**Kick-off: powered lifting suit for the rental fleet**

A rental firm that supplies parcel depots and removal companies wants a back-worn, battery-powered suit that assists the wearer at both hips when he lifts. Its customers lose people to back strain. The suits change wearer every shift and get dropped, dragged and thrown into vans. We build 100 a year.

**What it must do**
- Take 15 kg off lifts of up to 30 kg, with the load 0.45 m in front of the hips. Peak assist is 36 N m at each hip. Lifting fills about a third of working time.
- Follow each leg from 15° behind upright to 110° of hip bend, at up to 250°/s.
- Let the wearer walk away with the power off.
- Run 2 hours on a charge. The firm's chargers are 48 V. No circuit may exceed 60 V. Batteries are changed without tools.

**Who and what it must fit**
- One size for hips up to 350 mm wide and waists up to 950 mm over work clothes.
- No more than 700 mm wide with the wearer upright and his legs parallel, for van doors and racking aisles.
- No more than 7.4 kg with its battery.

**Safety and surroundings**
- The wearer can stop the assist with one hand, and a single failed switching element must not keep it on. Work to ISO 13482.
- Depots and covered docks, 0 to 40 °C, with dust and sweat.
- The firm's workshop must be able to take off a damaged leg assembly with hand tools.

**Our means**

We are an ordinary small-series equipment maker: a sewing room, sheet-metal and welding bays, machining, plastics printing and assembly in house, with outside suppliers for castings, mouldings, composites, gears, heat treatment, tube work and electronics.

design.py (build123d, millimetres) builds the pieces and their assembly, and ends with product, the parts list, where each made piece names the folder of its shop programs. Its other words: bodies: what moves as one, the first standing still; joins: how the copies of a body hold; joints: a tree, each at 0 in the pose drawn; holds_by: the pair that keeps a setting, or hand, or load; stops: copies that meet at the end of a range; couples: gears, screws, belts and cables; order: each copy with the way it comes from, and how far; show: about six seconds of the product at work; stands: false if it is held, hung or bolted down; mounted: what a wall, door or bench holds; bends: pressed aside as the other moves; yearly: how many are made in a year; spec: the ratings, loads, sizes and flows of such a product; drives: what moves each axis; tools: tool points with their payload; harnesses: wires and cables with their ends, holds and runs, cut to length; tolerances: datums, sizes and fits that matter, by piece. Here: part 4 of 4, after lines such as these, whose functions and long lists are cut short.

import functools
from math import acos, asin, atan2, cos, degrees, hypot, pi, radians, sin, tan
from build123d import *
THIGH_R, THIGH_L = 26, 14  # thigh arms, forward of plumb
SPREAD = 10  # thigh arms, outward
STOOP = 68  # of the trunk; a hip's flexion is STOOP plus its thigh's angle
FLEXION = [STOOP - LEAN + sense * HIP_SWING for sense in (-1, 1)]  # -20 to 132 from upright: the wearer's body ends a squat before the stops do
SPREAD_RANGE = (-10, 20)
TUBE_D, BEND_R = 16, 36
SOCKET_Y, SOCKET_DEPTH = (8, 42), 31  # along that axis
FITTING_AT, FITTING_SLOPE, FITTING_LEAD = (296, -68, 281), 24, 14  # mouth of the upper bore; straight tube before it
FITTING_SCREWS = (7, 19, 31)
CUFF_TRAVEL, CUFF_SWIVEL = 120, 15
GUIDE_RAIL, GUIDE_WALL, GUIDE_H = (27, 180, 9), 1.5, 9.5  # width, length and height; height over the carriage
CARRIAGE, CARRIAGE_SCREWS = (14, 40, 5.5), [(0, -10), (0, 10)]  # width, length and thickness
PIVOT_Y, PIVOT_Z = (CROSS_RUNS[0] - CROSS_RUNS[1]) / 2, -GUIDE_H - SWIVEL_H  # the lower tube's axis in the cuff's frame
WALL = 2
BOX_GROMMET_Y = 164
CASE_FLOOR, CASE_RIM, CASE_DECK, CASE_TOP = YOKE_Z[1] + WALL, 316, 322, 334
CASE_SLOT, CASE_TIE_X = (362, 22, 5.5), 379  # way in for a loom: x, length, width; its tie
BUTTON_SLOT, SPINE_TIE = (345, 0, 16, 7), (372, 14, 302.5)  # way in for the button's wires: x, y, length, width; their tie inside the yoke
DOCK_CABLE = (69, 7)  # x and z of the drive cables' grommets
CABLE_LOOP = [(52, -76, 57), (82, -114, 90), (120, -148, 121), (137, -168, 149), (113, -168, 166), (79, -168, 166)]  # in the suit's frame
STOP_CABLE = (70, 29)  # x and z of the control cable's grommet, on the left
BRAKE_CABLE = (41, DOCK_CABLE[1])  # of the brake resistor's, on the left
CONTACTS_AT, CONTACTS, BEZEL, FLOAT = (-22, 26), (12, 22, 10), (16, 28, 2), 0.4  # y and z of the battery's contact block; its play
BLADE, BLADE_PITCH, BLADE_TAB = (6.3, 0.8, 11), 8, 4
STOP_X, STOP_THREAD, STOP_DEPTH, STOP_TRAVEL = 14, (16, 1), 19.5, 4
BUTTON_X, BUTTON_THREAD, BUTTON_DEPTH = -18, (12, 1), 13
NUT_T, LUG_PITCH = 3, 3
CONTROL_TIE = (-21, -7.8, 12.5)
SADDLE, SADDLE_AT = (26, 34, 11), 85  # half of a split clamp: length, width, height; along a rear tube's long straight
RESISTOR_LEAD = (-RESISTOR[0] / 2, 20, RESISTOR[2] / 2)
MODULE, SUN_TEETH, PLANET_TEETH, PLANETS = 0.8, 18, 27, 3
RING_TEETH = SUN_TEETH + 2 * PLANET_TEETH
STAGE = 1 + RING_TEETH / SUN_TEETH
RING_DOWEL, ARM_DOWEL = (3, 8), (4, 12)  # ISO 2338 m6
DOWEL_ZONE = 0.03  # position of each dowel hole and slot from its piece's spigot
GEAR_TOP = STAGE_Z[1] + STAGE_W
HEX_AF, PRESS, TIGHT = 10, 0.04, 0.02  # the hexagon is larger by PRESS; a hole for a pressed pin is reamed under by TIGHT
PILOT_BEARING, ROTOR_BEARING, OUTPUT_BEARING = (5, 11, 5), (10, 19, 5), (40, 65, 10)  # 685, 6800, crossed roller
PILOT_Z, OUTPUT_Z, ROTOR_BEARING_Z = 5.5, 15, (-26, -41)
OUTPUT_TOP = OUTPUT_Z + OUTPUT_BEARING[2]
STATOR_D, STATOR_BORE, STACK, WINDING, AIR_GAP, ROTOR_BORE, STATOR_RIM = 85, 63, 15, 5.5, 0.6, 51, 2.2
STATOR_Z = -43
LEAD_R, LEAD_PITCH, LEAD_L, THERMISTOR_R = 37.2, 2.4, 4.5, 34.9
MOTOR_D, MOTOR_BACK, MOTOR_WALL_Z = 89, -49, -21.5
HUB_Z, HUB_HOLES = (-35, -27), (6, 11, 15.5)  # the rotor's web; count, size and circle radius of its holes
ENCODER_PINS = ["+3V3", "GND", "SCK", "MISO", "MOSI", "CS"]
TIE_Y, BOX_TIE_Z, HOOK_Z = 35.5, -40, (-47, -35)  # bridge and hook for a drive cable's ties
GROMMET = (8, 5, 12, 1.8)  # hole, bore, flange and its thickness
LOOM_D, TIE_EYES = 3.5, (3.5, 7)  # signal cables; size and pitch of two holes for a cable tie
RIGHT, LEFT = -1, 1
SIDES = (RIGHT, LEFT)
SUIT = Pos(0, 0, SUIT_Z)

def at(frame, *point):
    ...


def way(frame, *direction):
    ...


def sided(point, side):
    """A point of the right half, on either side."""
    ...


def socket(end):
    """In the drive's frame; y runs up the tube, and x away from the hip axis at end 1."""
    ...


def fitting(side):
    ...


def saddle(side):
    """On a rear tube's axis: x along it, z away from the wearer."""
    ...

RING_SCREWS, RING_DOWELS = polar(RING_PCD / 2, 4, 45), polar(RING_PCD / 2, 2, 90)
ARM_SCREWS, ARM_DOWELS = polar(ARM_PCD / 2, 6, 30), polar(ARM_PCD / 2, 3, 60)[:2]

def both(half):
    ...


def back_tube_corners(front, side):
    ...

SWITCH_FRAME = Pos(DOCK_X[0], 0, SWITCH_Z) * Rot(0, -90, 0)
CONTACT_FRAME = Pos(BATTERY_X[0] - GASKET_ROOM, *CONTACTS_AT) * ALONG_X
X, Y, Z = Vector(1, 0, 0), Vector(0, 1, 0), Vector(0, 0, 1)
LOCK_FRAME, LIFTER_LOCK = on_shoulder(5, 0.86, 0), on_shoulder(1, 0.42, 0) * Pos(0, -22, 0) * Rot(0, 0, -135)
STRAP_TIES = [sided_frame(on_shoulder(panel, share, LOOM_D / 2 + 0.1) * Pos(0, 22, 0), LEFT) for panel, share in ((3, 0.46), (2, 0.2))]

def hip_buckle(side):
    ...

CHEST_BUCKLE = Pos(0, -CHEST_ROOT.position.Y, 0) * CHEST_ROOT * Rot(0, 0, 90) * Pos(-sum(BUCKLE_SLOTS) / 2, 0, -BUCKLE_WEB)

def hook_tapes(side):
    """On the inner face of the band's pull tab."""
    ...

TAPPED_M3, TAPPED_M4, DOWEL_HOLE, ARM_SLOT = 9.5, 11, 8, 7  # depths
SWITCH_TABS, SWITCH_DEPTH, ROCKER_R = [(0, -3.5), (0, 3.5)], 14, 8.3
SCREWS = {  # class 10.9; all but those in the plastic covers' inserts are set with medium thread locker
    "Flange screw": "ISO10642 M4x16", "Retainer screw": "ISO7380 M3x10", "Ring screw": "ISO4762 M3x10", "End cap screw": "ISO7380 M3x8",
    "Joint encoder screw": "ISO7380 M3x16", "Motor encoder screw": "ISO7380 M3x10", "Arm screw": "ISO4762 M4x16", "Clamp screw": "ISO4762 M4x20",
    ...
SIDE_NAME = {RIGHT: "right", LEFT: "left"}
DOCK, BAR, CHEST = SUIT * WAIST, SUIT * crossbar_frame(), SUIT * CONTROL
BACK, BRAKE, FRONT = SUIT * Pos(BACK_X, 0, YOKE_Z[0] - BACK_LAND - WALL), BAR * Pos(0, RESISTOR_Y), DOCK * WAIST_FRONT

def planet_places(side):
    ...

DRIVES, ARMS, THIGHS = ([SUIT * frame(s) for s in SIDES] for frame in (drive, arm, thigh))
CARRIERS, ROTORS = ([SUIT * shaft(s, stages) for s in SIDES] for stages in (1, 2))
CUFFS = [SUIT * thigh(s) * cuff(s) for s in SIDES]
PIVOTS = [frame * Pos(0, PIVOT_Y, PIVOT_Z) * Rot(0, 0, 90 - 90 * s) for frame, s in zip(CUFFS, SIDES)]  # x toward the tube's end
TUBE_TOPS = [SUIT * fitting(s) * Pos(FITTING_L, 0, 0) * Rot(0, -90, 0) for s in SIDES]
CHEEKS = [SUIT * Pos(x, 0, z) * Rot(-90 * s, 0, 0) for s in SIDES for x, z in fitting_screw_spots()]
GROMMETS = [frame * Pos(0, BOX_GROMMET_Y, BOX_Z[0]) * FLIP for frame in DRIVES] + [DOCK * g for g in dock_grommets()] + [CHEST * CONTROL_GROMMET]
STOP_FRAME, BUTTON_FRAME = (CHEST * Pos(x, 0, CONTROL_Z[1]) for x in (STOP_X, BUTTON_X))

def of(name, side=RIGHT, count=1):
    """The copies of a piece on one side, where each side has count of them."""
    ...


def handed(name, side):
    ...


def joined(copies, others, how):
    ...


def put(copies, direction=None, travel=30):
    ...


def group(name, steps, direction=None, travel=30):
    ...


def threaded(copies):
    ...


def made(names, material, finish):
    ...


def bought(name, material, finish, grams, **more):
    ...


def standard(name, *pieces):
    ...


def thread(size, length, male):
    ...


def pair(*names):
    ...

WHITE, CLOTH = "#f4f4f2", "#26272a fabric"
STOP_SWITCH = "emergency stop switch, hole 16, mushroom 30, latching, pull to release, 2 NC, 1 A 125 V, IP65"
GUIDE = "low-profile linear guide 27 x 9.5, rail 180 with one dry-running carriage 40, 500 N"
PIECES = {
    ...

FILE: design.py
    **made(["Outer hip cover", "Inner hip cover", "Hip cap", "Driver box", "Driver box lid"], "PA12", f"{WHITE} plastic"),
    **made(["Case base", "Case lid", "Battery dock", "Dock lid"], "PA12", f"{WHITE} plastic"),
    **made(["Driver board", "Main board", "Power board", "Encoder board"], "FR4", "green"),
    **made(["Thermal pad"], "silicone", "grey rubber"),
    **made(["Thigh pad", "Hip pad", "Back pad", "Lumbar pad", "Lumbar liner", "Contact gasket"], "foam", "#1d1e20 foam"),
    **made(["Waist belt", "Belt tongue", "Hook tape", "Lap hook tape", *pair("thigh band", "shoulder strap", "side strap", "lifter strap", "hip strap", "belt strap")], "fabric", CLOTH),
    **made(["Waist strap", "Lifter tab", *pair("chest strap", "shoulder webbing", "band strip")], "fabric", CLOTH),
    **made(["Control base", "Control box", "Back plate", "Cuff swivel"], "PA12", "#1b1c1e plastic"),
    **made(["Wear plate"], "spring steel", "steel"),
    **bought("frameless servo motor kit 85 x 15, 48 V, 1.6 N m at 9.2 A, for 130 C, with winding thermistor, leads side by side", "laminated silicon steel", "steel", {"Stator": 189.5}),
    **bought("frameless servo motor kit 85 x 15, 48 V, 1.6 N m at 9.2 A, for 130 C, with winding thermistor, leads side by side", "copper, potted", "copper", {"Windings": 186}),
    **bought("frameless servo motor kit 85 x 15, 48 V, 1.6 N m at 9.2 A, for 130 C, with winding thermistor, leads side by side", "steel ring with neodymium magnets", "nickel", {"Rotor": 134.6}),
    **bought("crossed roller bearing 40 x 65 x 10, split outer ring, 10.6 kN", "bearing steel", "ground steel", {"Output bearing outer ring": 92.7, "Output bearing inner ring": 67.3}),
    **bought("drawn cup needle bearing HK0608, 6 x 10 x 8", "bearing steel", "bright steel", {"Needle cup": 1.16, "Needles": 0.95}),
    **bought("rotary shaft seal 50 x 58 x 4, single lip, NBR", "rubber NBR", "black rubber", {"Lip seal": 4.5}),
    **bought("hardened dowel pin 6 h6 x 16, steel, ISO 8734", "hardened steel, 60 HRC", "ground steel", {"Output planet pin": 3.55}),
    **bought("hardened dowel pin 6 h6 x 14, steel, ISO 8734", "hardened steel, 60 HRC", "ground steel", {"First planet pin": 3.1}),
    **bought("hardened dowel pin 4 m6 x 16, steel, ISO 8734", "hardened steel, 60 HRC", "ground steel", {"Stop pin": 1.6}),
    **bought("urethane buffer sleeve 4 x 8 x 5, 90 Shore A", "TPU", "black rubber", {"Stop buffer": 0.2}),
    **bought("parallel key 3 x 3 x 8, DIN 6885 A", "steel C45", "steel", {"Key": 0.5}),
    **bought("shim ring 10 x 13 x 1, steel", "steel", "steel", {"Rotor shim": 0.4}),
    **bought("encoder magnet 6 x 3, magnetised across", "neodymium", "nickel", {"Encoder magnet": 0.64}),
    **bought("encoder ring magnet 48 x 56 x 4, 8 poles, magnetised radially", "sintered neodymium", "nickel", {"Encoder ring magnet": 19.4}),
    **bought("round spacer M3 x 4, bore 3.2, outside 6, nylon", "pa6", "white plastic", {"Encoder spacer": 0.1}),
    **bought("plain bush 8 x 10 x 12, plastic", "filled pa6 with solid lubricant", "dark grey plastic", {"Hinge bush": 0.48}),
    **bought("light wave spring washer 10 x 16 x 0.3, split, clinging to a 10 mm shaft, one wave, 2 high when free", "spring steel", "steel", {"Hinge washer": 0.28}, flexible=True),
    **bought("round tube plug for 16 x 1.5 tube", "LDPE", "white plastic", {"Tube plug": 0.8, "Back tube plug": 0.8}, flexible=True),
    **bought("cable entry plug for 16 x 1.5 tube, for a 3.5 mm cable", "LDPE", "white plastic", {"Loom bush": 0.8}, flexible=True),
    **bought("rubber grommet for an 8 mm hole, 8 x 5, 2 mm panel", "rubber", "black rubber", {"Grommet": 0.5}, flexible=True),
    **bought("round rocker switch, hole 20, on-off, 10 A 250 V", "pa6", "black plastic", {"Main switch": 4.1, "Main switch rocker": 1.6}),
    **bought("lithium-ion battery pack 48 V 2.5 Ah 20 A, 13 cells, with protection board and thermistor", "cells in a plastic case", "#1f9bf0 plastic", {"Battery": 700}),
    **bought("blind-mate battery connector, 2 blades 6.3 x 0.8, 20 A 60 V, floating, snap-in", "pa6 with tinned brass blades", "black plastic", {"Battery contacts": 6}),
    **bought(STOP_SWITCH, "pa6", "yellow plastic", {"Stop switch": 8}, threads=thread(STOP_THREAD, STOP_DEPTH - 4, True)),
    **bought(STOP_SWITCH, "pa6", "red plastic", {"Stop switch mushroom": 5}),
    **bought("piezo button, hole 12, with green ring lamp 3 V and three leads, IP68", "aluminium", "aluminium", {"Assist button": 5}, threads=thread(BUTTON_THREAD, BUTTON_DEPTH, True)),
    **bought("panel nut M16 x 1", "brass", "nickel", {"Stop switch nut": 2.8}, threads=thread(STOP_THREAD, NUT_T, False)),
    **bought("panel nut M12 x 1", "brass", "nickel", {"Assist button nut": 2.1}, threads=thread(BUTTON_THREAD, NUT_T, False)),
    **bought("side-release buckle 25 mm, acetal, black", "pom", "black plastic", {"Buckle socket": 3.2, "Buckle plug": 2.8}),
    **bought("ladder lock buckle 25 mm, acetal, black", "pom", "black plastic", {"Ladder lock": 3.5}),
    **bought("side-release buckle 50 mm, adjustable at both ends, acetal, black", "pom", "black plastic", {"Waist buckle socket": 14, "Waist buckle plug": 11}),
    **bought(GUIDE, "aluminium", "black anodised aluminium", {"Guide rail": 40}),
    **bought(GUIDE, "filled pa6 with solid lubricant and brass threads", "dark grey plastic", {"Guide carriage": 11},
             threads=[{"male": False, "d": 4, "pitch": 0.7, "from": [x, y, GUIDE_H], "to": [x, y, GUIDE_H - CARRIAGE[2]]} for x, y in CARRIAGE_SCREWS]),
    **bought("slotted spring pin ISO 8752 4 x 20, heavy duty, 11.24 kN", "spring steel", "oiled spring steel", {"Swivel pin": 1.17}),
    **bought("hardened shim ring 6 x 14 x 0.3, spring steel", "spring steel", "steel", {"Thrust washer": 0.29}),
    **bought("aluminium-clad brake resistor 12 ohm 50 W, 500 W for 1 s, IP65, with 70 C thermostat, thermal fuse and four-core lead", "aluminium, cement filled",
             "aluminium", {"Brake resistor": 34}),
    **bought("large washer M4, ISO 7093", "steel", "zinc steel", {"Belt washer": 0.77, "Band washer": 0.77}),
    **bought("saddle washer M4 for 16 mm tube, outside 12, aluminium", "aluminium", "aluminium", {"Cuff washer": 0.7}),
    **bought("bearing preload wave washer, split, for a 19 mm bore, 1.5 high when free", "spring steel", "steel", {"Rotor wave washer": 0.15}),
    "Gear O-ring": {"bought": "ORING 60x1.5", "material": "rubber NBR"},
    **standard("BEARING 6800", "Rotor bearing inner ring", "Rotor bearing outer ring"),  # sealed (2RS): the front one keeps the grease from the motor
    **standard("BEARING 685", "Pilot bearing inner ring", "Pilot bearing outer ring"),
    **standard("ISO2338 3x8", "Ring dowel"), **standard("ISO2338 4x12", "Arm dowel"), **standard("ISO2338 8x70", "Hinge pin"),
    **standard("CLINCH M4", "Cuff nut", "Fitting nut", "Strap nut", "Crossbar nut", "Belt nut", "Tie nut", "Back plate nut", "Resistor nut"),
    **standard("INSERT M3x5", *(f"{name} insert" for name in ("Cover", "Driver", "Box lid", "Main board", "Case", "Dock lid", "Dock", "Power board", "Control"))),
    **{name: {"bought": size, "finish": "zinc steel"} for name, size in SCREWS.items()}}


def side_bodies(s):
    name = SIDE_NAME[s]
    every = lambda *rows: [copy for piece, count in rows for copy in of(piece, s, count)]
    needles, washers = of("Needles", s, 2 * PLANETS), of("Thrust washer", s, 2 * PLANETS)
    return {
        f"{name} output": needles[PLANETS:] + washers[PLANETS:] + every(
            ("Output carrier", 1), ("Output bearing inner ring", 1), ("Output planet pin", PLANETS), ("Pilot bearing outer ring", 1), ("Output arm", 1),
            ("Arm dowel", 2), ("Arm screw", 6), ("Encoder ring magnet", 1), ("Hinge bush", 2), ("Hinge washer", 2), ("Hip cap", 1), ("Cap screw", 1)),
        f"{name} thigh": handed("upper thigh tube", s) + handed("lower thigh tube", s) + every(
            ("Thigh block", 1), ("Hinge pin", 1), ("Block screw", 4), ("Tube plug", 2), ("Tube tie", 1), ("Tie nut", 2), ("Cuff washer", 4), ("Cuff screw", 2), ("Swivel pin", 1)),
        f"{name} swivel": every(("Cuff swivel", 1), ("Guide carriage", 1), ("Swivel screw", 2)),
        f"{name} cuff": handed("thigh band", s) + handed("band strip", s) + every(
            ("Thigh plate", 1), ("Cuff nut", 5), ("Guide rail", 1), ("Rail screw", 1), ("Rail stop screw", 2), ("Band screw", 2), ("Band washer", 2),
            ("Thigh pad", 1), ("Hook tape", 2), ("Lap hook tape", 1)),
        f"{name} carrier": needles[:PLANETS] + washers[:PLANETS] + of("Wear plate", s, 2)[1:] + every(
            ("First carrier", 1), ("Second sun", 1), ("First planet pin", PLANETS), ("Pilot bearing inner ring", 1)),
        f"{name} rotor": every(("Sun shaft", 1), ("Rotor hub", 1), ("Rotor", 1), ("Key", 1), ("Rotor shim", 2), ("Rotor bearing inner ring", 2), ("Encoder magnet", 1)),
        **{f"{name} planet {k + 1}": list(copies) for k, copies in enumerate(zip(of("Planet", s, 2 * PLANETS), of("Needle cup", s, 2 * PLANETS)))}}


def side_joins(s):
    one = lambda name: of(name, s)
    back_tubes, thigh_tubes = handed("front back tube", s) + handed("rear back tube", s), handed("upper thigh tube", s) + handed("lower thigh tube", s)
    shoulder, webbing, side_strap, lifter = (handed(name, s) for name in ("shoulder strap", "shoulder webbing", "side strap", "lifter strap"))
    belt, locks = ["Waist belt-1"], of("Ladder lock", s, 2)
    return [
        *joined(one("Lip seal") + of("Stop pin", s, 2) + of("Ring dowel", s, 2), one("Bearing housing"), "press"),  # seal and buffers at their fitted sizes
        *[[a, b, "press"] for a, b in zip(of("Stop buffer", s, 2), of("Stop pin", s, 2))],
        *joined(of("Output planet pin", s, PLANETS) + of("Arm dowel", s, 2) + one("Output bearing inner ring"), one("Output carrier"), "press"),
        *joined(of("First planet pin", s, PLANETS) + one("Second sun"), one("First carrier"), "press"),
        *joined(one("Pilot bearing inner ring"), one("Second sun"), "press"),
        *[[a, b, "press"] for a, b in zip(of("Needle cup", s, 2 * PLANETS), of("Planet", s, 2 * PLANETS))],
        *joined(of("Rotor bearing inner ring", s, 2) + one("Rotor hub"), one("Sun shaft"), "press"),
        *joined(one("Rotor wave washer"), one("Motor end cap"), "press"), *joined(back_tubes[1:], of("Tube saddle", count=4)[SIDES.index(s)::2], "clamp"),
        *joined(one("Stator"), one("Motor housing"), "glue"), *joined(one("Rotor"), one("Rotor hub"), "glue"),
        *joined(one("Encoder magnet"), one("Sun shaft"), "glue"), *joined(one("Encoder ring magnet"), one("Output arm"), "glue"),
        *joined(of("Hinge bush", s, 2), one("Output arm"), "press"), *joined(one("Hinge pin"), one("Thigh block"), "press"),
        *[[a, b, "press"] for a, b in zip(of("Hinge washer", s, 2), of("Hinge bush", s, 2))],
        *[[a, b, "press"] for a, b in zip(of("Tube plug", s, 2), thigh_tubes)],
        *joined(of("Cuff nut", s, 5), one("Thigh plate"), "press"), *joined(one("Thigh pad"), one("Thigh plate"), "glue"),
        *joined(of("Tie nut", s, 2), one("Tube tie"), "press"), *joined(one("Swivel pin"), thigh_tubes[1:], "press"),
        *[[a, b, "glue"] for a, b in zip(of("Wear plate", s, 2), one("Motor housing") + one("First carrier"))],  # retaining compound; both are shut in
        *joined(one("Loom bush"), back_tubes[:1], "press"), *joined(one("Back tube plug"), back_tubes[1:], "press"),
        *joined(of("Hook tape", s, 2) + one("Lap hook tape") + handed("band strip", s), handed("thigh band", s), "sew"),
        *joined(back_tubes, one("Hip plate") + one("Tube fitting"), "clamp"), *joined(thigh_tubes, one("Thigh block"), "clamp"),
        *joined(of("Cover insert", s, 4), one("Inner hip cover"), "press"), *joined(one("Hip pad"), one("Inner hip cover"), "glue"),
        *joined(of("Driver insert", s, 4), one("Driver box"), "press"), *joined(of("Box lid insert", s, 2), one("Driver box lid"), "press"),
        *joined(one("Driver box") + one("Thermal pad"), one("Heat plate"), "glue"),  # the pad only clings by its own tack, and the board squeezes it
        *joined(webbing + one("Lifter tab"), shoulder, "sew"), *joined(handed("chest strap", s), webbing, "sew"),
        *joined(side_strap + lifter + one("Waist strap") + one("Belt tongue"), belt, "sew"), *joined(handed("belt strap", s), one("Waist strap"), "sew"),
        # Loops that are sewn shut round a bar or tube
        *joined(webbing, locks[:1], "sew"), *joined(one("Lifter tab"), locks[1:], "sew"), *joined(handed("hip strap", s), one("Buckle socket"), "sew"),
        *joined(handed("hip strap", s), back_tubes[:1], "tie"),
        # Straps that are threaded, held by friction and set by their tails
        *joined(side_strap, locks[:1], "tie"), *joined(lifter, locks[1:], "tie"), *joined(handed("belt strap", s), one("Buckle plug"), "tie")]


def flexed(s):
    return STOOP + (THIGH_R if s == RIGHT else THIGH_L)


def side_joints(s):
    name, k = SIDE_NAME[s], SIDES.index(s)
    upright = {f"{name} hip": -flexed(s)}
    hinge = lambda what, on, moves, point, **more: {"name": f"{name} {what}", "type": "hinge", "on": on, "moves": f"{name} {moves}", "at": list(point), "axis": [0, -1, 0], **more}
    return [
        hinge("hip", "frame", "output", at(DRIVES[k], 0, 0, OUTPUT_Z + OUTPUT_BEARING[2] / 2), range=[limit - flexed(s) for limit in FLEXION]),
        hinge("spread", f"{name} output", "thigh", THIGHS[k].position, axis=list(way(THIGHS[k], -1, 0, 0)), range=[limit - SPREAD for limit in SPREAD_RANGE],
              holds_by=[of("Hinge washer", s, 2)[0], *of("Thigh block", s)]),  # the washers only damp it; the wearer's thigh holds it
        # The cuff swings freely on its tube, captive by the pin, to lie flat on the thigh; taken off, it falls to its stops. It rides up only as the wearer straightens.
        hinge("cuff swivel", f"{name} thigh", "swivel", PIVOTS[k].position, axis=list(way(CUFFS[k], -X)), range=list(both(CUFF_SWIVEL)), slack=True, after=upright),
        {"name": f"{name} cuff slide", "type": "slide", "on": f"{name} swivel", "moves": f"{name} cuff", "at": list(at(CUFFS[k], 0, PIVOT_Y, -GUIDE_RAIL[2] / 2)),
         "axis": list(way(CUFFS[k], Y)), "range": [0, CUFF_TRAVEL], "holds_by": "load", "after": upright},
        hinge("carrier", "frame", "carrier", at(DRIVES[k], 0, 0, PILOT_Z + PILOT_BEARING[2] / 2)),
        hinge("rotor", "frame", "rotor", at(DRIVES[k], 0, 0, sum(HUB_Z) / 2)),
        *[hinge(f"planet {n + 1}", f"{name} {'carrier' if n < PLANETS else 'output'}", f"planet {n + 1}", place.position) for n, place in enumerate(planet_places(s))]]


def side_stops(s):
    stop = lambda joint, limit, between: {"joint": f"{SIDE_NAME[s]} {joint}", "at": limit, "between": between}
    return [*(stop("spread", limit - SPREAD, of("Thigh block", s) + of("Output arm", s)) for limit in SPREAD_RANGE),
            *(stop("cuff swivel", limit, of("Cuff swivel", s) + of("Swivel pin", s)) for limit in both(CUFF_SWIVEL)),
            *(stop("cuff slide", limit, [screw, *of("Guide carriage", s)]) for limit, screw in zip((0, CUFF_TRAVEL), of("Rail stop screw", s, 2)))]


def side_couples(s):
    name, planets = SIDE_NAME[s], of("Planet", s, 2 * PLANETS)
    couple = lambda follows, driver, ratio, *between: {"follows": f"{name} {follows}", "drive": f"{name} {driver}", "ratio": ratio, "between": list(between), "planet": True}
    return [couple("carrier", "hip", STAGE, *of("Second sun", s), planets[PLANETS]), couple("rotor", "carrier", STAGE, *of("Sun shaft", s), planets[0]),
            *[couple(f"planet {n + 1}", "carrier" if n < PLANETS else "hip", -RING_TEETH / PLANET_TEETH, planet, *of("Ring gear", s)) for n, planet in enumerate(planets)]]


def drive_steps(s):
    """One hip drive, built on the bench round its bearing housing."""
    name, out, k = SIDE_NAME[s], Y * s, SIDES.index(s)
    one = lambda piece: of(piece, s)
    bearings = [list(rings) for rings in zip(of("Rotor bearing inner ring", s, 2), of("Rotor bearing outer ring", s, 2))]
    shims, spacers, encoders = of("Rotor shim", s, 2), of("Encoder spacer", s, 4), of("Encoder board", s, 2)
    plates, washers = of("Wear plate", s, 2), of("Thrust washer", s, 2 * PLANETS)
    planets = [group(f"{name} planet {n + 1}", [put([planet]), put([cup, needles], out, 12)], -out, 30)
               for n, (planet, cup, needles) in enumerate(zip(*(of(piece, s, 2 * PLANETS) for piece in ("Planet", "Needle cup", "Needles"))))]
    rotor = [put(one("Sun shaft")), put(bearings[0], -out), put(shims[:1], -out), put(one("Key"), way(ROTORS[k], 1, 0, 0), 12), put(one("Rotor hub"), -out),
             put(one("Rotor"), -out), put(shims[1:], -out), put(bearings[1], -out), put(one("Encoder magnet"), -out)]
    motor = [put(one("Motor housing")), put(one("Stator") + one("Windings"), -out, 40), *group(f"{name} rotor", rotor, -out, 50),
             *group(f"{name} end cap", [put(one("Motor end cap")), put(one("Rotor wave washer"), out)], -out),
             put(of("End cap screw", s, 4), -out), put(one("Gear O-ring"), out), put(plates[:1], out),
             put(spacers[2:], -out), put(encoders[1:], -out), put(of("Motor encoder screw", s, 2), -out)]
    return [
        put(one("Bearing housing")), put(one("Lip seal"), -out), put(of("Ring dowel", s, 2), -out), put(one("Output bearing outer ring") + one("Output bearing inner ring"), out),
        put(of("Stop pin", s, 2), out), put(one("Hip plate"), out, 60), put(one("Bearing retainer"), out), put(of("Retainer screw", s, 6), out), put(of("Stop buffer", s, 2), out),
        *group(f"{name} output carrier", [put(one("Output carrier")), put(of("Output planet pin", s, PLANETS), -out), put(of("Arm dowel", s, 2), out)], -out, 40),
        put(one("Ring gear"), -out), put(of("Ring screw", s, 4), -out, 40), put(washers[PLANETS:], -out), *sum(planets[PLANETS:], []),
        *group(f"{name} first carrier", [put(one("First carrier")), put(one("Second sun"), out), put(of("First planet pin", s, PLANETS), -out),
                                         put(one("Pilot bearing inner ring") + one("Pilot bearing outer ring"), out), put(plates[1:], out)], -out, 40),
        put(washers[:PLANETS], -out), *sum(planets[:PLANETS], []), *group(f"{name} motor", motor, -out, 40), put(of("Flange screw", s, 6), out, 40),
        put(spacers[:2], out), put(encoders[:1], out), put(of("Joint encoder screw", s, 2), out)]


def side_frame_steps(s):
    """The drive with its driver box, its two back tubes and their upper fitting."""
    out, frame = Y * s, DRIVES[SIDES.index(s)]
    one = lambda piece: of(piece, s)
    box = [put(one("Driver box")), put(of("Driver insert", s, 4), out, 60), put(one("Grommet"), -out), put(one("Heat plate"), out, 60),
           put(one("Thermal pad"), out, 60), put(one("Driver board"), out, 60), put(of("Driver screw", s, 4), out, 60)]
    return [*drive_steps(s), *group(f"{SIDE_NAME[s]} driver box", box, -out, 70), put(of("Box screw", s, 2), -out, 70),
            put(handed("rear back tube", s), way(frame * socket(s), 0, 1, 0), 35), put(handed("front back tube", s), way(frame * socket(-s), 0, 1, 0), 35),
            put(one("Tube fitting"), way(fitting(s), 1, 0, 0), 45), put(of("Clamp screw", s, 4), -out, 30),
            put(one("Back tube plug") + one("Loom bush"), way(fitting(s), 1, 0, 0), 15)]


def thigh_arm_steps(s):
    """Output arm, hinge, tubes and cuff, built on the bench, where the pin goes in under a press."""
    name, out, leg, plate = SIDE_NAME[s], Y * s, THIGHS[SIDES.index(s)], CUFFS[SIDES.index(s)]
    one = lambda piece: of(piece, s)
    ends = lambda piece: [put([copy], way(leg, end, 0, 0)) for copy, end in zip(of(piece, s, 2), (-1, 1))]
    down, across, inward, washers = way(leg, 0, -1, 0), way(leg, 0, 0, -1), way(plate, 0, 0, 1), of("Cuff washer", s, 4)
    band = [put(handed("thigh band", s)), put(of("Hook tape", s, 2), way(plate * hook_tapes(s)[0], 0, 0, 1), 5), put(one("Lap hook tape"), down, 110),
            put(handed("band strip", s), -across, 10)]
    cuff_steps = [*group(f"{name} thigh plate", [put(one("Thigh plate")), put(of("Cuff nut", s, 5), inward), put(one("Thigh pad"), inward)]),
                  *group(f"{name} band", band, -inward), put(of("Band washer", s, 2), -inward), put(of("Band screw", s, 2), -inward),
                  put(one("Guide rail") + one("Guide carriage"), -inward), put(one("Rail screw") + of("Rail stop screw", s, 2), -inward),
                  put(one("Cuff swivel"), -inward), put(of("Swivel screw", s, 2), -inward)]
    return [
        put(one("Output arm")), *ends("Hinge bush"), *ends("Hinge washer"), put(one("Thigh block"), down), put(one("Hinge pin"), way(leg, 1, 0, 0), 100),
        put(one("Encoder ring magnet"), -out), put(handed("upper thigh tube", s), down), put(handed("lower thigh tube", s), down),
        put(of("Block screw", s, 4), across), put(of("Tube plug", s, 2), across, 15),
        put(washers[:2], inward), *group(f"{name} tube tie", [put(one("Tube tie")), put(of("Tie nut", s, 2), inward)], inward),
        put(washers[2:], -inward), put(of("Cuff screw", s, 2), -inward),
        *group(f"{name} cuff", cuff_steps, across, 55), put(one("Swivel pin"), -inward)]


def closing_steps(s):
    """Covers and thigh arm of one side."""
    name, out = SIDE_NAME[s], Y * s
    one = lambda piece: of(piece, s)
    return [
        *group(f"{name} box lid", [put(one("Driver box lid")), put(of("Box lid insert", s, 2), -out)], out), put(of("Box lid screw", s, 2), -out, 50),
        *group(f"{name} inner cover", [put(one("Inner hip cover")), put(of("Cover insert", s, 4), out), put(one("Hip pad"), -out)], -out, 62),
        put(one("Outer hip cover"), out, 45), put(of("Cover screw", s, 4), out),
        *group(f"{name} thigh arm", thigh_arm_steps(s), out), put(of("Arm screw", s, 6), out), put(one("Hip cap"), out), put(one("Cap screw"), out)]

def strap_steps(s):
    # The harness is sewn flat before it goes on
    one = lambda piece: of(piece, s)
    return [*(put([lock], way(frame, Z), 4) for lock, frame in zip(of("Ladder lock", s, 2), (LOCK_FRAME, LIFTER_LOCK))),
            threaded(handed("shoulder webbing", s)), threaded(one("Lifter tab")), threaded(handed("side strap", s)), threaded(handed("lifter strap", s)),
            put(one("Belt tongue"), Y * s, 5), put(one("Buckle socket") + one("Buckle plug"), way(hip_buckle(s), 0, 0, 1), 10),
            threaded(handed("hip strap", s)), threaded(handed("belt strap", s))]


BACKWARD, BAR_UP, FORWARD = (way(frame, Z) for frame in (DOCK, BAR, CHEST))
four = functools.partial(of, count=4)
ORDER = [
    *group("yoke", [put(["Yoke-1"]), put(four("Strap nut") + four("Back plate nut"), Z), *[put(of("Fitting nut", s, len(FITTING_SCREWS)), Y * -s) for s in SIDES]]),
    *[step for s in SIDES for step in (*group(f"{SIDE_NAME[s]} side frame", side_frame_steps(s), Y * s), put(of("Fitting screw", s, len(FITTING_SCREWS)), Y * s, 40))],
    *group("lumbar unit", [
        put(["Battery dock-1"]), put(four("Dock lid insert"), BACKWARD), put(four("Dock insert"), -BACKWARD),
        put(four("Power board insert"), BACKWARD, 50), put(["Grommet-3"], -Y), put(["Grommet-4", "Grommet-5", "Grommet-6"], Y), put(["Power board-1"], BACKWARD, 50),
        put(four("Power board screw"), BACKWARD, 50), put(["Main switch-1", "Main switch rocker-1"], way(DOCK, -X)), put(["Battery contacts-1"], way(DOCK, X)),
        *group("lumbar bracket", [put(["Lumbar bracket-1"]), put(four("Crossbar nut"), -BAR_UP, 10), put(four("Belt nut"), BACKWARD, 10)], -BACKWARD, 80),
        put(four("Dock screw"), -BACKWARD), put(["Contact gasket-1"], way(DOCK, X)),
        *group("crossbar", [put(["Crossbar-1"]), put(of("Resistor nut", count=2), -BAR_UP), put(["Brake resistor-1"], BAR_UP), put(of("Resistor screw", count=2), BAR_UP)], BAR_UP),
        put(four("Tube saddle")[:2], BAR_UP)], -BAR_UP, 60),
    put(four("Tube saddle")[2:], BAR_UP), put(four("Crossbar bolt"), BAR_UP),
    *group("case base", [put(["Case base-1"]), put(four("Main board insert"), Z), put(["Main board-1"], Z), put(four("Main board screw"), Z)], Z),
    *closing_steps(RIGHT), *closing_steps(LEFT),
    put(["Waist belt-1"], -BACKWARD, 10), put(four("Belt washer"), -BACKWARD), put(four("Belt screw"), -BACKWARD),
    put(["Waist buckle socket-1", "Waist buckle plug-1"], -BACKWARD), *[threaded(of("Waist strap", s)) for s in SIDES],
    put(["Lumbar liner-1"], -BACKWARD), put(["Lumbar pad-1"], -BACKWARD),
    put(handed("shoulder strap", RIGHT) + handed("shoulder strap", LEFT), -Z), put(["Strap bar-1"], -Z, 70), put(four("Strap screw"), -Z, 70),
    *group("control base", [put(["Control base-1"]), put(of("Control insert", count=2), FORWARD)], FORWARD),
    *strap_steps(RIGHT), *strap_steps(LEFT), put(["Buckle socket-3", "Buckle plug-3"], way(CHEST_BUCKLE, 0, 0, 1), 10),
    *[threaded(handed("chest strap", s)) for s in SIDES],
    *group("control box", [put(["Control box-1"]), put(["Grommet-7"], way(CHEST, -X)), put(["Stop switch-1", "Stop switch mushroom-1"], FORWARD),
                           put(["Assist button-1"], FORWARD), put(["Stop switch nut-1", "Assist button nut-1"], -FORWARD)], FORWARD),
    put(of("Control screw", count=2), FORWARD),
    *group("case lid", [put(["Case lid-1"]), put(four("Case insert"), -Z)], Z), put(four("Case screw"), -Z, 15),
    put(["Back plate-1"], -Z), put(four("Back plate screw"), -Z), put(["Back pad-1"], -Z),
    put(["Dock lid-1"], BACKWARD), put(four("Dock lid screw"), BACKWARD),
    put(["Battery-1"], way(DOCK, 1, 0, 0), 108)]


# 48 V: battery (20 A at most) - blades - battery lead - 10 A, 58 V fuse, relay and soft-start transistor on the power board - a drive cable to each driver board (3 A, 5 A peak).
# Stop: by the control cable, one contact of the mushroom on the chest drops the relay and the other the transistor; the main switch opens both.
# Both drives then turn freely. There are no brakes or fans.
# Chopper: from 55 V (4.23 V a cell) the power board switches the brake resistor on, by J6 and the brake cable: 4.6 A, 252 W, for the 81 J of one lowering; 1.1 A rms at most.
# The resistor's thermostat lies in series with the main switch: if the chopper sticks, relay and transistor cut the battery off. Its thermal fuse stands behind that.
# 12 V, 1 A: from each driver board's converter to its gate drivers, and by its loom to the main board. 3.3 V, 0.1 A: made on each of these boards.
# The joint encoder's 4 pole pairs against the rotor's 25 turns give each hip's angle at power-up.
# Each motor (9 A, 10 A peak): its driver's bridge, J2, motor leads. Motor encoder: J3, JST SH. Joint encoder: J4, JST GH. CAN to the main board and its gyro: J5, loom.
# Winding thermistor: J6. The driver lessens the torque from 90 C; its comparators, without the controller, open the bridge at 110 C or 12 A.
# Assist button and its lamp: J3 of the main board, control cable. That board's buzzer warns of heat and of a low battery. All boards are lacquered.
LENGTHS = {"motor": 85, "thermistor": 95, "motor encoder": 120, "joint encoder": 108, "drive": (21, 335, 124),
           "right loom": (85, 70, 555, 52), "left loom": (120, 70, 555, 52), "battery": 60, "switch": 20, "brake": (150, 21),
           "stop": 36, "button": 33, "strap": (55, 115, 160), "main": 80, "spine": (150, 90, 85, 120, 145, 30)}


def led(frame, *points):
    return [list(at(frame, *point)) for point in points]


def spot(frame, point, **directions):
    return {"at": list(at(frame, *point)), **{word: list(way(frame, *direction)) for word, direction in directions.items()}}


def harness(name, ends, run, **words):
    return {"name": name, "after": "@case base", "ends": ends, "runs": [run], **words}


def straight(nets, sizes, amps):
    """Pin to pin, from end a to end b."""
    return [[net, f"a.{pin}", f"b.{pin}", size, amps] for pin, (net, size) in enumerate(zip(nets, sizes), 1)]


def through_tube(s):
    """Points up the middle of a front back tube."""
    corners = back_tube_corners(True, s)
    return [list(at(SUIT, a + (b - a) * share)) for a, b in zip(corners, corners[1:]) for share in (0.25, 0.5, 0.75)]


def side_harnesses(s):
    name, k = SIDE_NAME[s].title(), SIDES.index(s)
    frame, driver = DRIVES[k], lambda ref, **more: {"board": of("Driver board", s)[0], "ref": ref, **more}
    encoder_ways = {"joint": ("J4", [(0, 43.5, 31), (0, 44.5, 17), (0, 50, 11), (0, 57.5, 7), (7, 63, -1), (13, 78, -14), (13, 91, -28)]),
                    "motor": ("J3", [(0, 14, -50.5), (0, 22, -53), (0, 46, -53), (-2, 56, -47), (-7, 66, -36), (-14, 82, -29), (-17, 92, -31)])}
    to_socket = [(-s * x, y, z) for x, y, z in ((20, 72, -26), (27, 52, -25), (50, 10, -22), (62, 0, -13), (68, 7, -1))]
    seat, loom = frame * socket(-s), LENGTHS[f"{SIDE_NAME[s]} loom"]
    cable_x, cable_z = DOCK_CABLE
    return [
        harness(f"{name} motor leads",
                {"a": {"on": of("Windings", s)[0], "by": "lead", "pitch": LEAD_PITCH, **spot(frame, (0, LEAD_R, STATOR_Z + STACK + WINDING + LEAD_L), out=Z, row=X)},
                 "b": driver("J2", fitted_in_place=True)},
                ["a", LENGTHS["motor"], *led(frame, (0, 44, -9.5), (0, 60, -9), (-2, 84, -11)), "b"],  # silicone then fills the housing's window
                wires=straight("UVW", [f"AWG18 {colour} silicone" for colour in ("red", "white", "black")], 9)),
        harness(f"{name} thermistor lead",
                {"a": {"on": of("Windings", s)[0], "by": "lead", "pitch": 1, **spot(frame, (0, THERMISTOR_R, STATOR_Z + STACK + WINDING + LEAD_L), out=Z, row=X)},
                 "b": driver("J6", fitted_in_place=True)},
                ["a", LENGTHS["thermistor"], *led(frame, (0, 36, -9), (0, 44, -5.4), (-4, 53, -5.6), (-12, 62, -12), (-20, 76, -22), (-26, 90, -30)), "b"],
                wires=straight(["WINDING", "GND"], ["AWG30 white PTFE", "AWG30 black PTFE"], 0.001)),
        *[harness(f"{name} {which} encoder lead", {"a": {"board": board, "ref": "J1"}, "b": driver(ref, keyed="JST SH for the motor's encoder, JST GH for the joint's: neither plug enters the other's socket")},
                  ["a", LENGTHS[f"{which} encoder"], *led(frame, *points), "b"],
                  wires=straight([*ENCODER_PINS[:-1], f"CS>CS_{which.upper()}"], [f"AWG30 {colour} PTFE" for colour in ("red", "black", "yellow", "green", "blue", "white")], 0.02))
          for board, (which, (ref, points)) in zip(of("Encoder board", s, 2), encoder_ways.items())],
        harness(f"{name} drive cable", {"a": {"board": "Power board-1", "ref": f"J{2 + k}"}, "b": driver("J1", fitted_in_place=True)},
                ["a", LENGTHS["drive"][0], "dock tie", LENGTHS["drive"][1], *led(GROMMETS[2 + k], (0, 0, 4)), *led(SUIT, *(sided(p, s) for p in CABLE_LOOP)),
                 *led(GROMMETS[k], (0, 0, 4)), "box tie", LENGTHS["drive"][2], *led(frame, (-12, 151, -6)), "b"],
                holds={"dock tie": {"tie": "Battery dock-1", **spot(DOCK, (cable_x, s * TIE_Y, cable_z), along=Y * s)},
                       "box tie": {"tie": of("Driver box", s)[0], **spot(frame, (0, BOX_GROMMET_Y, BOX_TIE_Z), along=Z)}},
                cables=[{"kind": "2x1 flex cable", "d": GROMMET[1], "from": "a", "to": "b", "cores": [["+48V", "1", "1", "red", 3], ["GND", "2", "2", "black", 3]]}]),
        harness(f"{name} loom", {"a": driver("J5"), "b": {"board": "Main board-1", "ref": f"J{1 + k}", "fitted_in_place": True, "after": "@case base"}},
                ["a", loom[0], *led(frame, (23, 84, -24), *to_socket[:2]), "motor", loom[1], *led(frame, *to_socket[2:]),
                 "socket", loom[2], *through_tube(s), *led(TUBE_TOPS[k], (0, 0, 4), (0, 0, -8)),
                 *led(SUIT, (CASE_SLOT[0], -s * FITTING_AT[1], CASE_FLOOR - WALL / 2)), "case", loom[3], "b"],
                holds={"motor": {"by": "tape", "on": of("Motor housing", s)[0], **spot(frame * Rot(0, 0, s * 58), (0, (MOTOR_D + LOOM_D) / 2 + 0.2, -24), along=X * -s)},
                       "socket": {"by": "glue", "on": of("Hip plate", s)[0], **spot(seat, (0, SOCKET_Y[0] + 1.5, -4.6), along=Y)},
                       "case": {"tie": "Case base-1", "after": "@case base", **spot(SUIT, (CASE_TIE_X, -s * FITTING_AT[1], CASE_FLOOR + LOOM_D / 2 + 0.1), along=X)}},
                after=handed("front back tube", s)[0],  # pushed through on the bench, while the tube's top is open
                cables=[{"kind": "4x0.08 twisted flex cable", "d": LOOM_D, "from": "a", "to": "b",
                         "cores": [[net, str(pin), str(pin), colour, 0.1] for pin, (net, colour) in
                                   enumerate(((f"+12V>+12V_{name.upper()}", "red"), ("GND", "black"), ("CANH", "white"), ("CANL", "grey")), 1)]}])]


def on_rear_tube(run, share):
    """A tie on top of one straight of the left rear tube."""
    a, b = back_tube_corners(False, LEFT)[run:run + 2]
    down = (a - b).normalized()
    top = (Z - down * down.Z).normalized() * ((TUBE_D + LOOM_D) / 2)
    return {"tie": "Left rear back tube-1", **spot(SUIT, a + (b - a) * share + top, along=down)}


def control_cable():
    """From the chest over the left shoulder into the yoke; there the button's wires part from the stop's, which go on down to the dock."""
    front, spine, last = LENGTHS["strap"], LENGTHS["spine"], {"fitted_in_place": True, "after": "@control box"}
    stop_wires = (("ON", "yellow"), ("STOP_GATE", "orange"), ("ON", "brown"), ("STOP_COIL", "red"))
    button_wires = (("ASSIST", "white"), ("LAMP", "green"), ("GND", "black"))
    return {
        "name": "Control cable", "after": "Assist button nut-1",
        "ends": {"stop": {"on": "Stop switch-1", "by": "solder", "pitch": LUG_PITCH, **spot(STOP_FRAME, (-1.4, 0, 1.5 - STOP_DEPTH), out=-X, row=Y)},
                 "button": {"on": "Assist button-1", "by": "lead", "pitch": 1, **spot(BUTTON_FRAME, (0, 0, -BUTTON_DEPTH), out=-Z, row=Y)},
                 "main": {"board": "Main board-1", "ref": "J3", **last}, "power": {"board": "Power board-1", "ref": "J5", **last}},
        "holds": {"box": {"tie": "Control box-1", **spot(CHEST, CONTROL_TIE, along=-X)},
                  **{name: {"tie": "Left shoulder strap-1", **spot(SUIT * tie, (0, 0, 0), along=-X)} for name, tie in zip(("chest", "shoulder"), STRAP_TIES)},
                  "yoke": {"tie": "Case base-1", **spot(SUIT, SPINE_TIE, along=-X)},
                  "top": on_rear_tube(3, 0.82), "upper": on_rear_tube(3, 0.3), "middle": on_rear_tube(2, 0.8), "lower": on_rear_tube(2, 0.22),
                  "dock": {"tie": "Battery dock-1", **spot(DOCK, (STOP_CABLE[0], TIE_Y, STOP_CABLE[1]), along=-Y)}},
        "runs": [["stop", LENGTHS["stop"], "box"], ["button", LENGTHS["button"], *led(CHEST, (-13, 2, 15), (-9, -3, 12.5)), "box"],
                 {"via": ["box", front[0], *led(GROMMETS[6], (0, 0, 4)), "chest", front[1], "shoulder", front[2], *led(SUIT, (470, 32, 273), (440, 6, 283), (405, 12, 292)), "yoke"], "cover": "sleeve"},
                 ["yoke", LENGTHS["main"], *led(SUIT, (345, 10, 301), (337, 2, 304), (*BUTTON_SLOT[:2], CASE_FLOOR)), "main"],
                 {"via": ["yoke", spine[0], *led(SUIT, (335, 26, 290), (292, 48, 258)), "top", spine[1], "upper", spine[2], "middle", spine[3], *led(SUIT * saddle(LEFT), (0, 0, SADDLE[2] + 2)),
                          "lower", spine[4], *led(SUIT, (0, 112, 130), (22, 76, 86)), *led(GROMMETS[4], (0, 0, 6)), "dock"], "cover": "sleeve"},
                 ["dock", spine[5], "power"]],
        "wires": [[net, f"{a}.{pin}", f"{b}.{pin}", f"AWG28 {colour} flex", 0.04]
                  for a, b, wires in (("stop", "power", stop_wires), ("button", "main", button_wires)) for pin, (net, colour) in enumerate(wires, 1)]}


HARNESSES = [
    *side_harnesses(RIGHT), *side_harnesses(LEFT), control_cable(),
    harness("Battery lead", {"a": {"on": "Battery contacts-1", "by": "solder", "pitch": BLADE_PITCH, **spot(DOCK * CONTACT_FRAME, (0, 0, -CONTACTS[2] - BLADE_TAB), out=-Z, row=Y)},
                             "b": {"board": "Power board-1", "ref": "J1"}},
            ["a", LENGTHS["battery"], *led(DOCK, (66, -12, 30), (70, 4, 34)), "b"], wires=straight(["BAT+", "GND"], ["AWG16 red silicone", "AWG16 black silicone"], 6)),
    harness("Switch lead", {"a": {"on": "Main switch-1", "by": "spade 4.8", "pitch": 2 * SWITCH_TABS[1][1], **spot(DOCK * SWITCH_FRAME, (0, 0, -SWITCH_DEPTH - 1), out=-Z, row=Y)},
                            "b": {"board": "Power board-1", "ref": "J4"}},
            ["a", LENGTHS["switch"], "b"], wires=straight(["COOL", "GND"], ["AWG24 yellow", "AWG24 black"], 0.04)),
    harness("Brake cable", {"a": {"on": "Brake resistor-1", "by": "lead", "pitch": 1, **spot(BRAKE, RESISTOR_LEAD, out=-X, row=Y)}, "b": {"board": "Power board-1", "ref": "J6"}},
            ["a", LENGTHS["brake"][0], *led(DOCK, (100, 66, 78), (74, 69, 67), (50, 73, 43), (42, 70, 18)), *led(GROMMETS[5], (0, 0, 6)), "tie", LENGTHS["brake"][1], "b"],
            holds={"tie": {"tie": "Battery dock-1", **spot(DOCK, (BRAKE_CABLE[0], TIE_Y, BRAKE_CABLE[1]), along=-Y)}},
            cables=[{"kind": "4x0.75 flex cable", "d": GROMMET[1], "from": "a", "to": "b",
                     "cores": [["+48V", "1", "1", "red", 1.1], ["DUMP", "2", "2", "blue", 1.1], ["ON", "3", "3", "yellow 0.14 mm2", 0.04], ["COOL", "4", "4", "white 0.14 mm2", 0.04]]}])]


def stance(right, left, spread):
    """Joint values for each hip's flexion from upright; the cuffs stay where they are on the thighs."""
    move = {}
    for s, flexion in zip(SIDES, (right, left)):
        rise = max(0, min(1, 1 - flexion / flexed(s)))
        values = {"hip": flexion - flexed(s), "spread": spread - SPREAD, "cuff slide": round(0.6 * CUFF_TRAVEL * rise ** 2), "cuff swivel": round(CUFF_SWIVEL * min(0.6, rise))}
        move |= {f"{SIDE_NAME[s]} {joint}": value for joint, value in values.items()}
    return move


def dowel_holes(d, spots, z):
    """Placed from the piece's spigot, whose play takes up what the dowels stray across their slots."""
    return {"features": [{"at": [x, y, z], "d": d - TIGHT, "size": "H7", "position": DOWEL_ZONE} for x, y in spots]}


product = {
    "name": "Lumbar assist suit",
    "yearly": 100,
    "pieces": PIECES,
    "bodies": {"frame": ["Yoke-1"], **side_bodies(RIGHT), **side_bodies(LEFT), "rocker": ["Main switch rocker-1"], "mushroom": ["Stop switch mushroom-1"]},
    # Under "press", inserts are melted in and nuts clinched; under "glue", the foam pads lie on self-adhesive hook-and-loop tape
    "joins": [
        *side_joins(RIGHT), *side_joins(LEFT), *joined(of("Fitting nut", count=len(CHEEKS)) + four("Strap nut") + four("Back plate nut"), ["Yoke-1"], "press"),
        *joined(four("Crossbar nut") + four("Belt nut"), ["Lumbar bracket-1"], "press"), *joined(of("Resistor nut", count=2), ["Crossbar-1"], "press"),
        *joined(four("Main board insert"), ["Case base-1"], "press"), *joined(four("Case insert"), ["Case lid-1"], "press"),
        *joined(four("Dock insert") + four("Dock lid insert") + four("Power board insert"), ["Battery dock-1"], "press"),
        *joined(["Main switch-1", "Battery contacts-1", "Battery-1"], ["Battery dock-1"], "snap"), ["Contact gasket-1", "Battery dock-1", "glue"],
        ["Back pad-1", "Back plate-1", "glue"], *joined(["Lumbar pad-1", "Waist belt-1"], ["Lumbar liner-1"], "glue"),
        ["Waist strap-1", "Waist buckle plug-1", "tie"], ["Waist strap-2", "Waist buckle socket-1", "tie"],
        ["Left chest strap-1", "Buckle plug-3", "tie"], ["Right chest strap-1", "Buckle socket-3", "sew"],
        *joined(of("Control insert", count=2), ["Control base-1"], "press"), ["Left shoulder webbing-1", "Control base-1", "sew"]],  # tacked down on both sides of the base's bar
    "joints": [
        *side_joints(RIGHT), *side_joints(LEFT),
        {"name": "main switch", "type": "hinge", "on": "frame", "moves": "rocker", "at": list((DOCK * SWITCH_FRAME).position), "axis": list(way(DOCK * SWITCH_FRAME, -1, 0, 0)),
         "range": [0, 20], "holds_by": ["Main switch-1", "Main switch rocker-1"]},
        {"name": "stop switch", "type": "slide", "on": "frame", "moves": "mushroom", "at": list(STOP_FRAME.position), "axis": list(way(STOP_FRAME, -Z)),
         "range": [0, STOP_TRAVEL], "holds_by": ["Stop switch-1", "Stop switch mushroom-1"]}],
    "stops": [*side_stops(RIGHT), *side_stops(LEFT)],
    # A cloth band gives way at belt and straps in a full squat or with the knees together, and at the hip cover at the top of its slide
    "bends": [[*handed("thigh band", s), other] for s in SIDES for other in ("Waist belt-1", *of("Waist strap", s), *handed("side strap", s), *of("Inner hip cover", s))],
    "couples": [*side_couples(RIGHT), *side_couples(LEFT)],
    # 1.6 N m x 25 x 85%, in lifting's duty of a third of the time; the thermistor lessens it in a long hold, and the driver's current limit sets the peak.
    "drives": [{"joint": f"{SIDE_NAME[s]} hip", "by": of("Stator", s) + of("Rotor", s), "rated": 34, "peak": 36, "speed": 290, "brake": False} for s in SIDES],
    "tools": [{"on": of("Cuff swivel", s)[0], "at": list(frame.position), "payload_kg": 15 / 2} for s, frame in zip(SIDES, PIVOTS)],
    "order": ORDER,
    "tolerances": {"Bearing housing": dowel_holes(RING_DOWEL[0], RING_DOWELS, GEAR_TOP + DOWEL_HOLE / 2),
                   "Output carrier": dowel_holes(ARM_DOWEL[0], ARM_DOWELS, OUTPUT_TOP - DOWEL_HOLE / 2)},
    "harnesses": HARNESSES,
    "show": [
        {"move": stance(0, 0, SPREAD), "seconds": 1.5},
        {"move": stance(30, -12, 0), "seconds": 0.8},
        {"move": stance(-12, 30, 0), "seconds": 0.8},
        {"move": stance(0, 0, 18), "seconds": 0.8},
        {"move": stance(105, 105, 18), "seconds": 1.5},
        {"move": stance(flexed(RIGHT), flexed(LEFT), SPREAD), "seconds": 0.6}],
    # It is worn: the wearer's hips lie between these pads, but belt, lumbar pad and shoulder straps carry it
    "stands": False, "mounted": ["Hip pad-1", "Hip pad-2"],
    "spec": {"grams": 7400, "volts": 48, "run_hours": 2, "loads": [{"joint": f"{SIDE_NAME[s]} hip", "newton_metres": 36} for s in SIDES]},
}
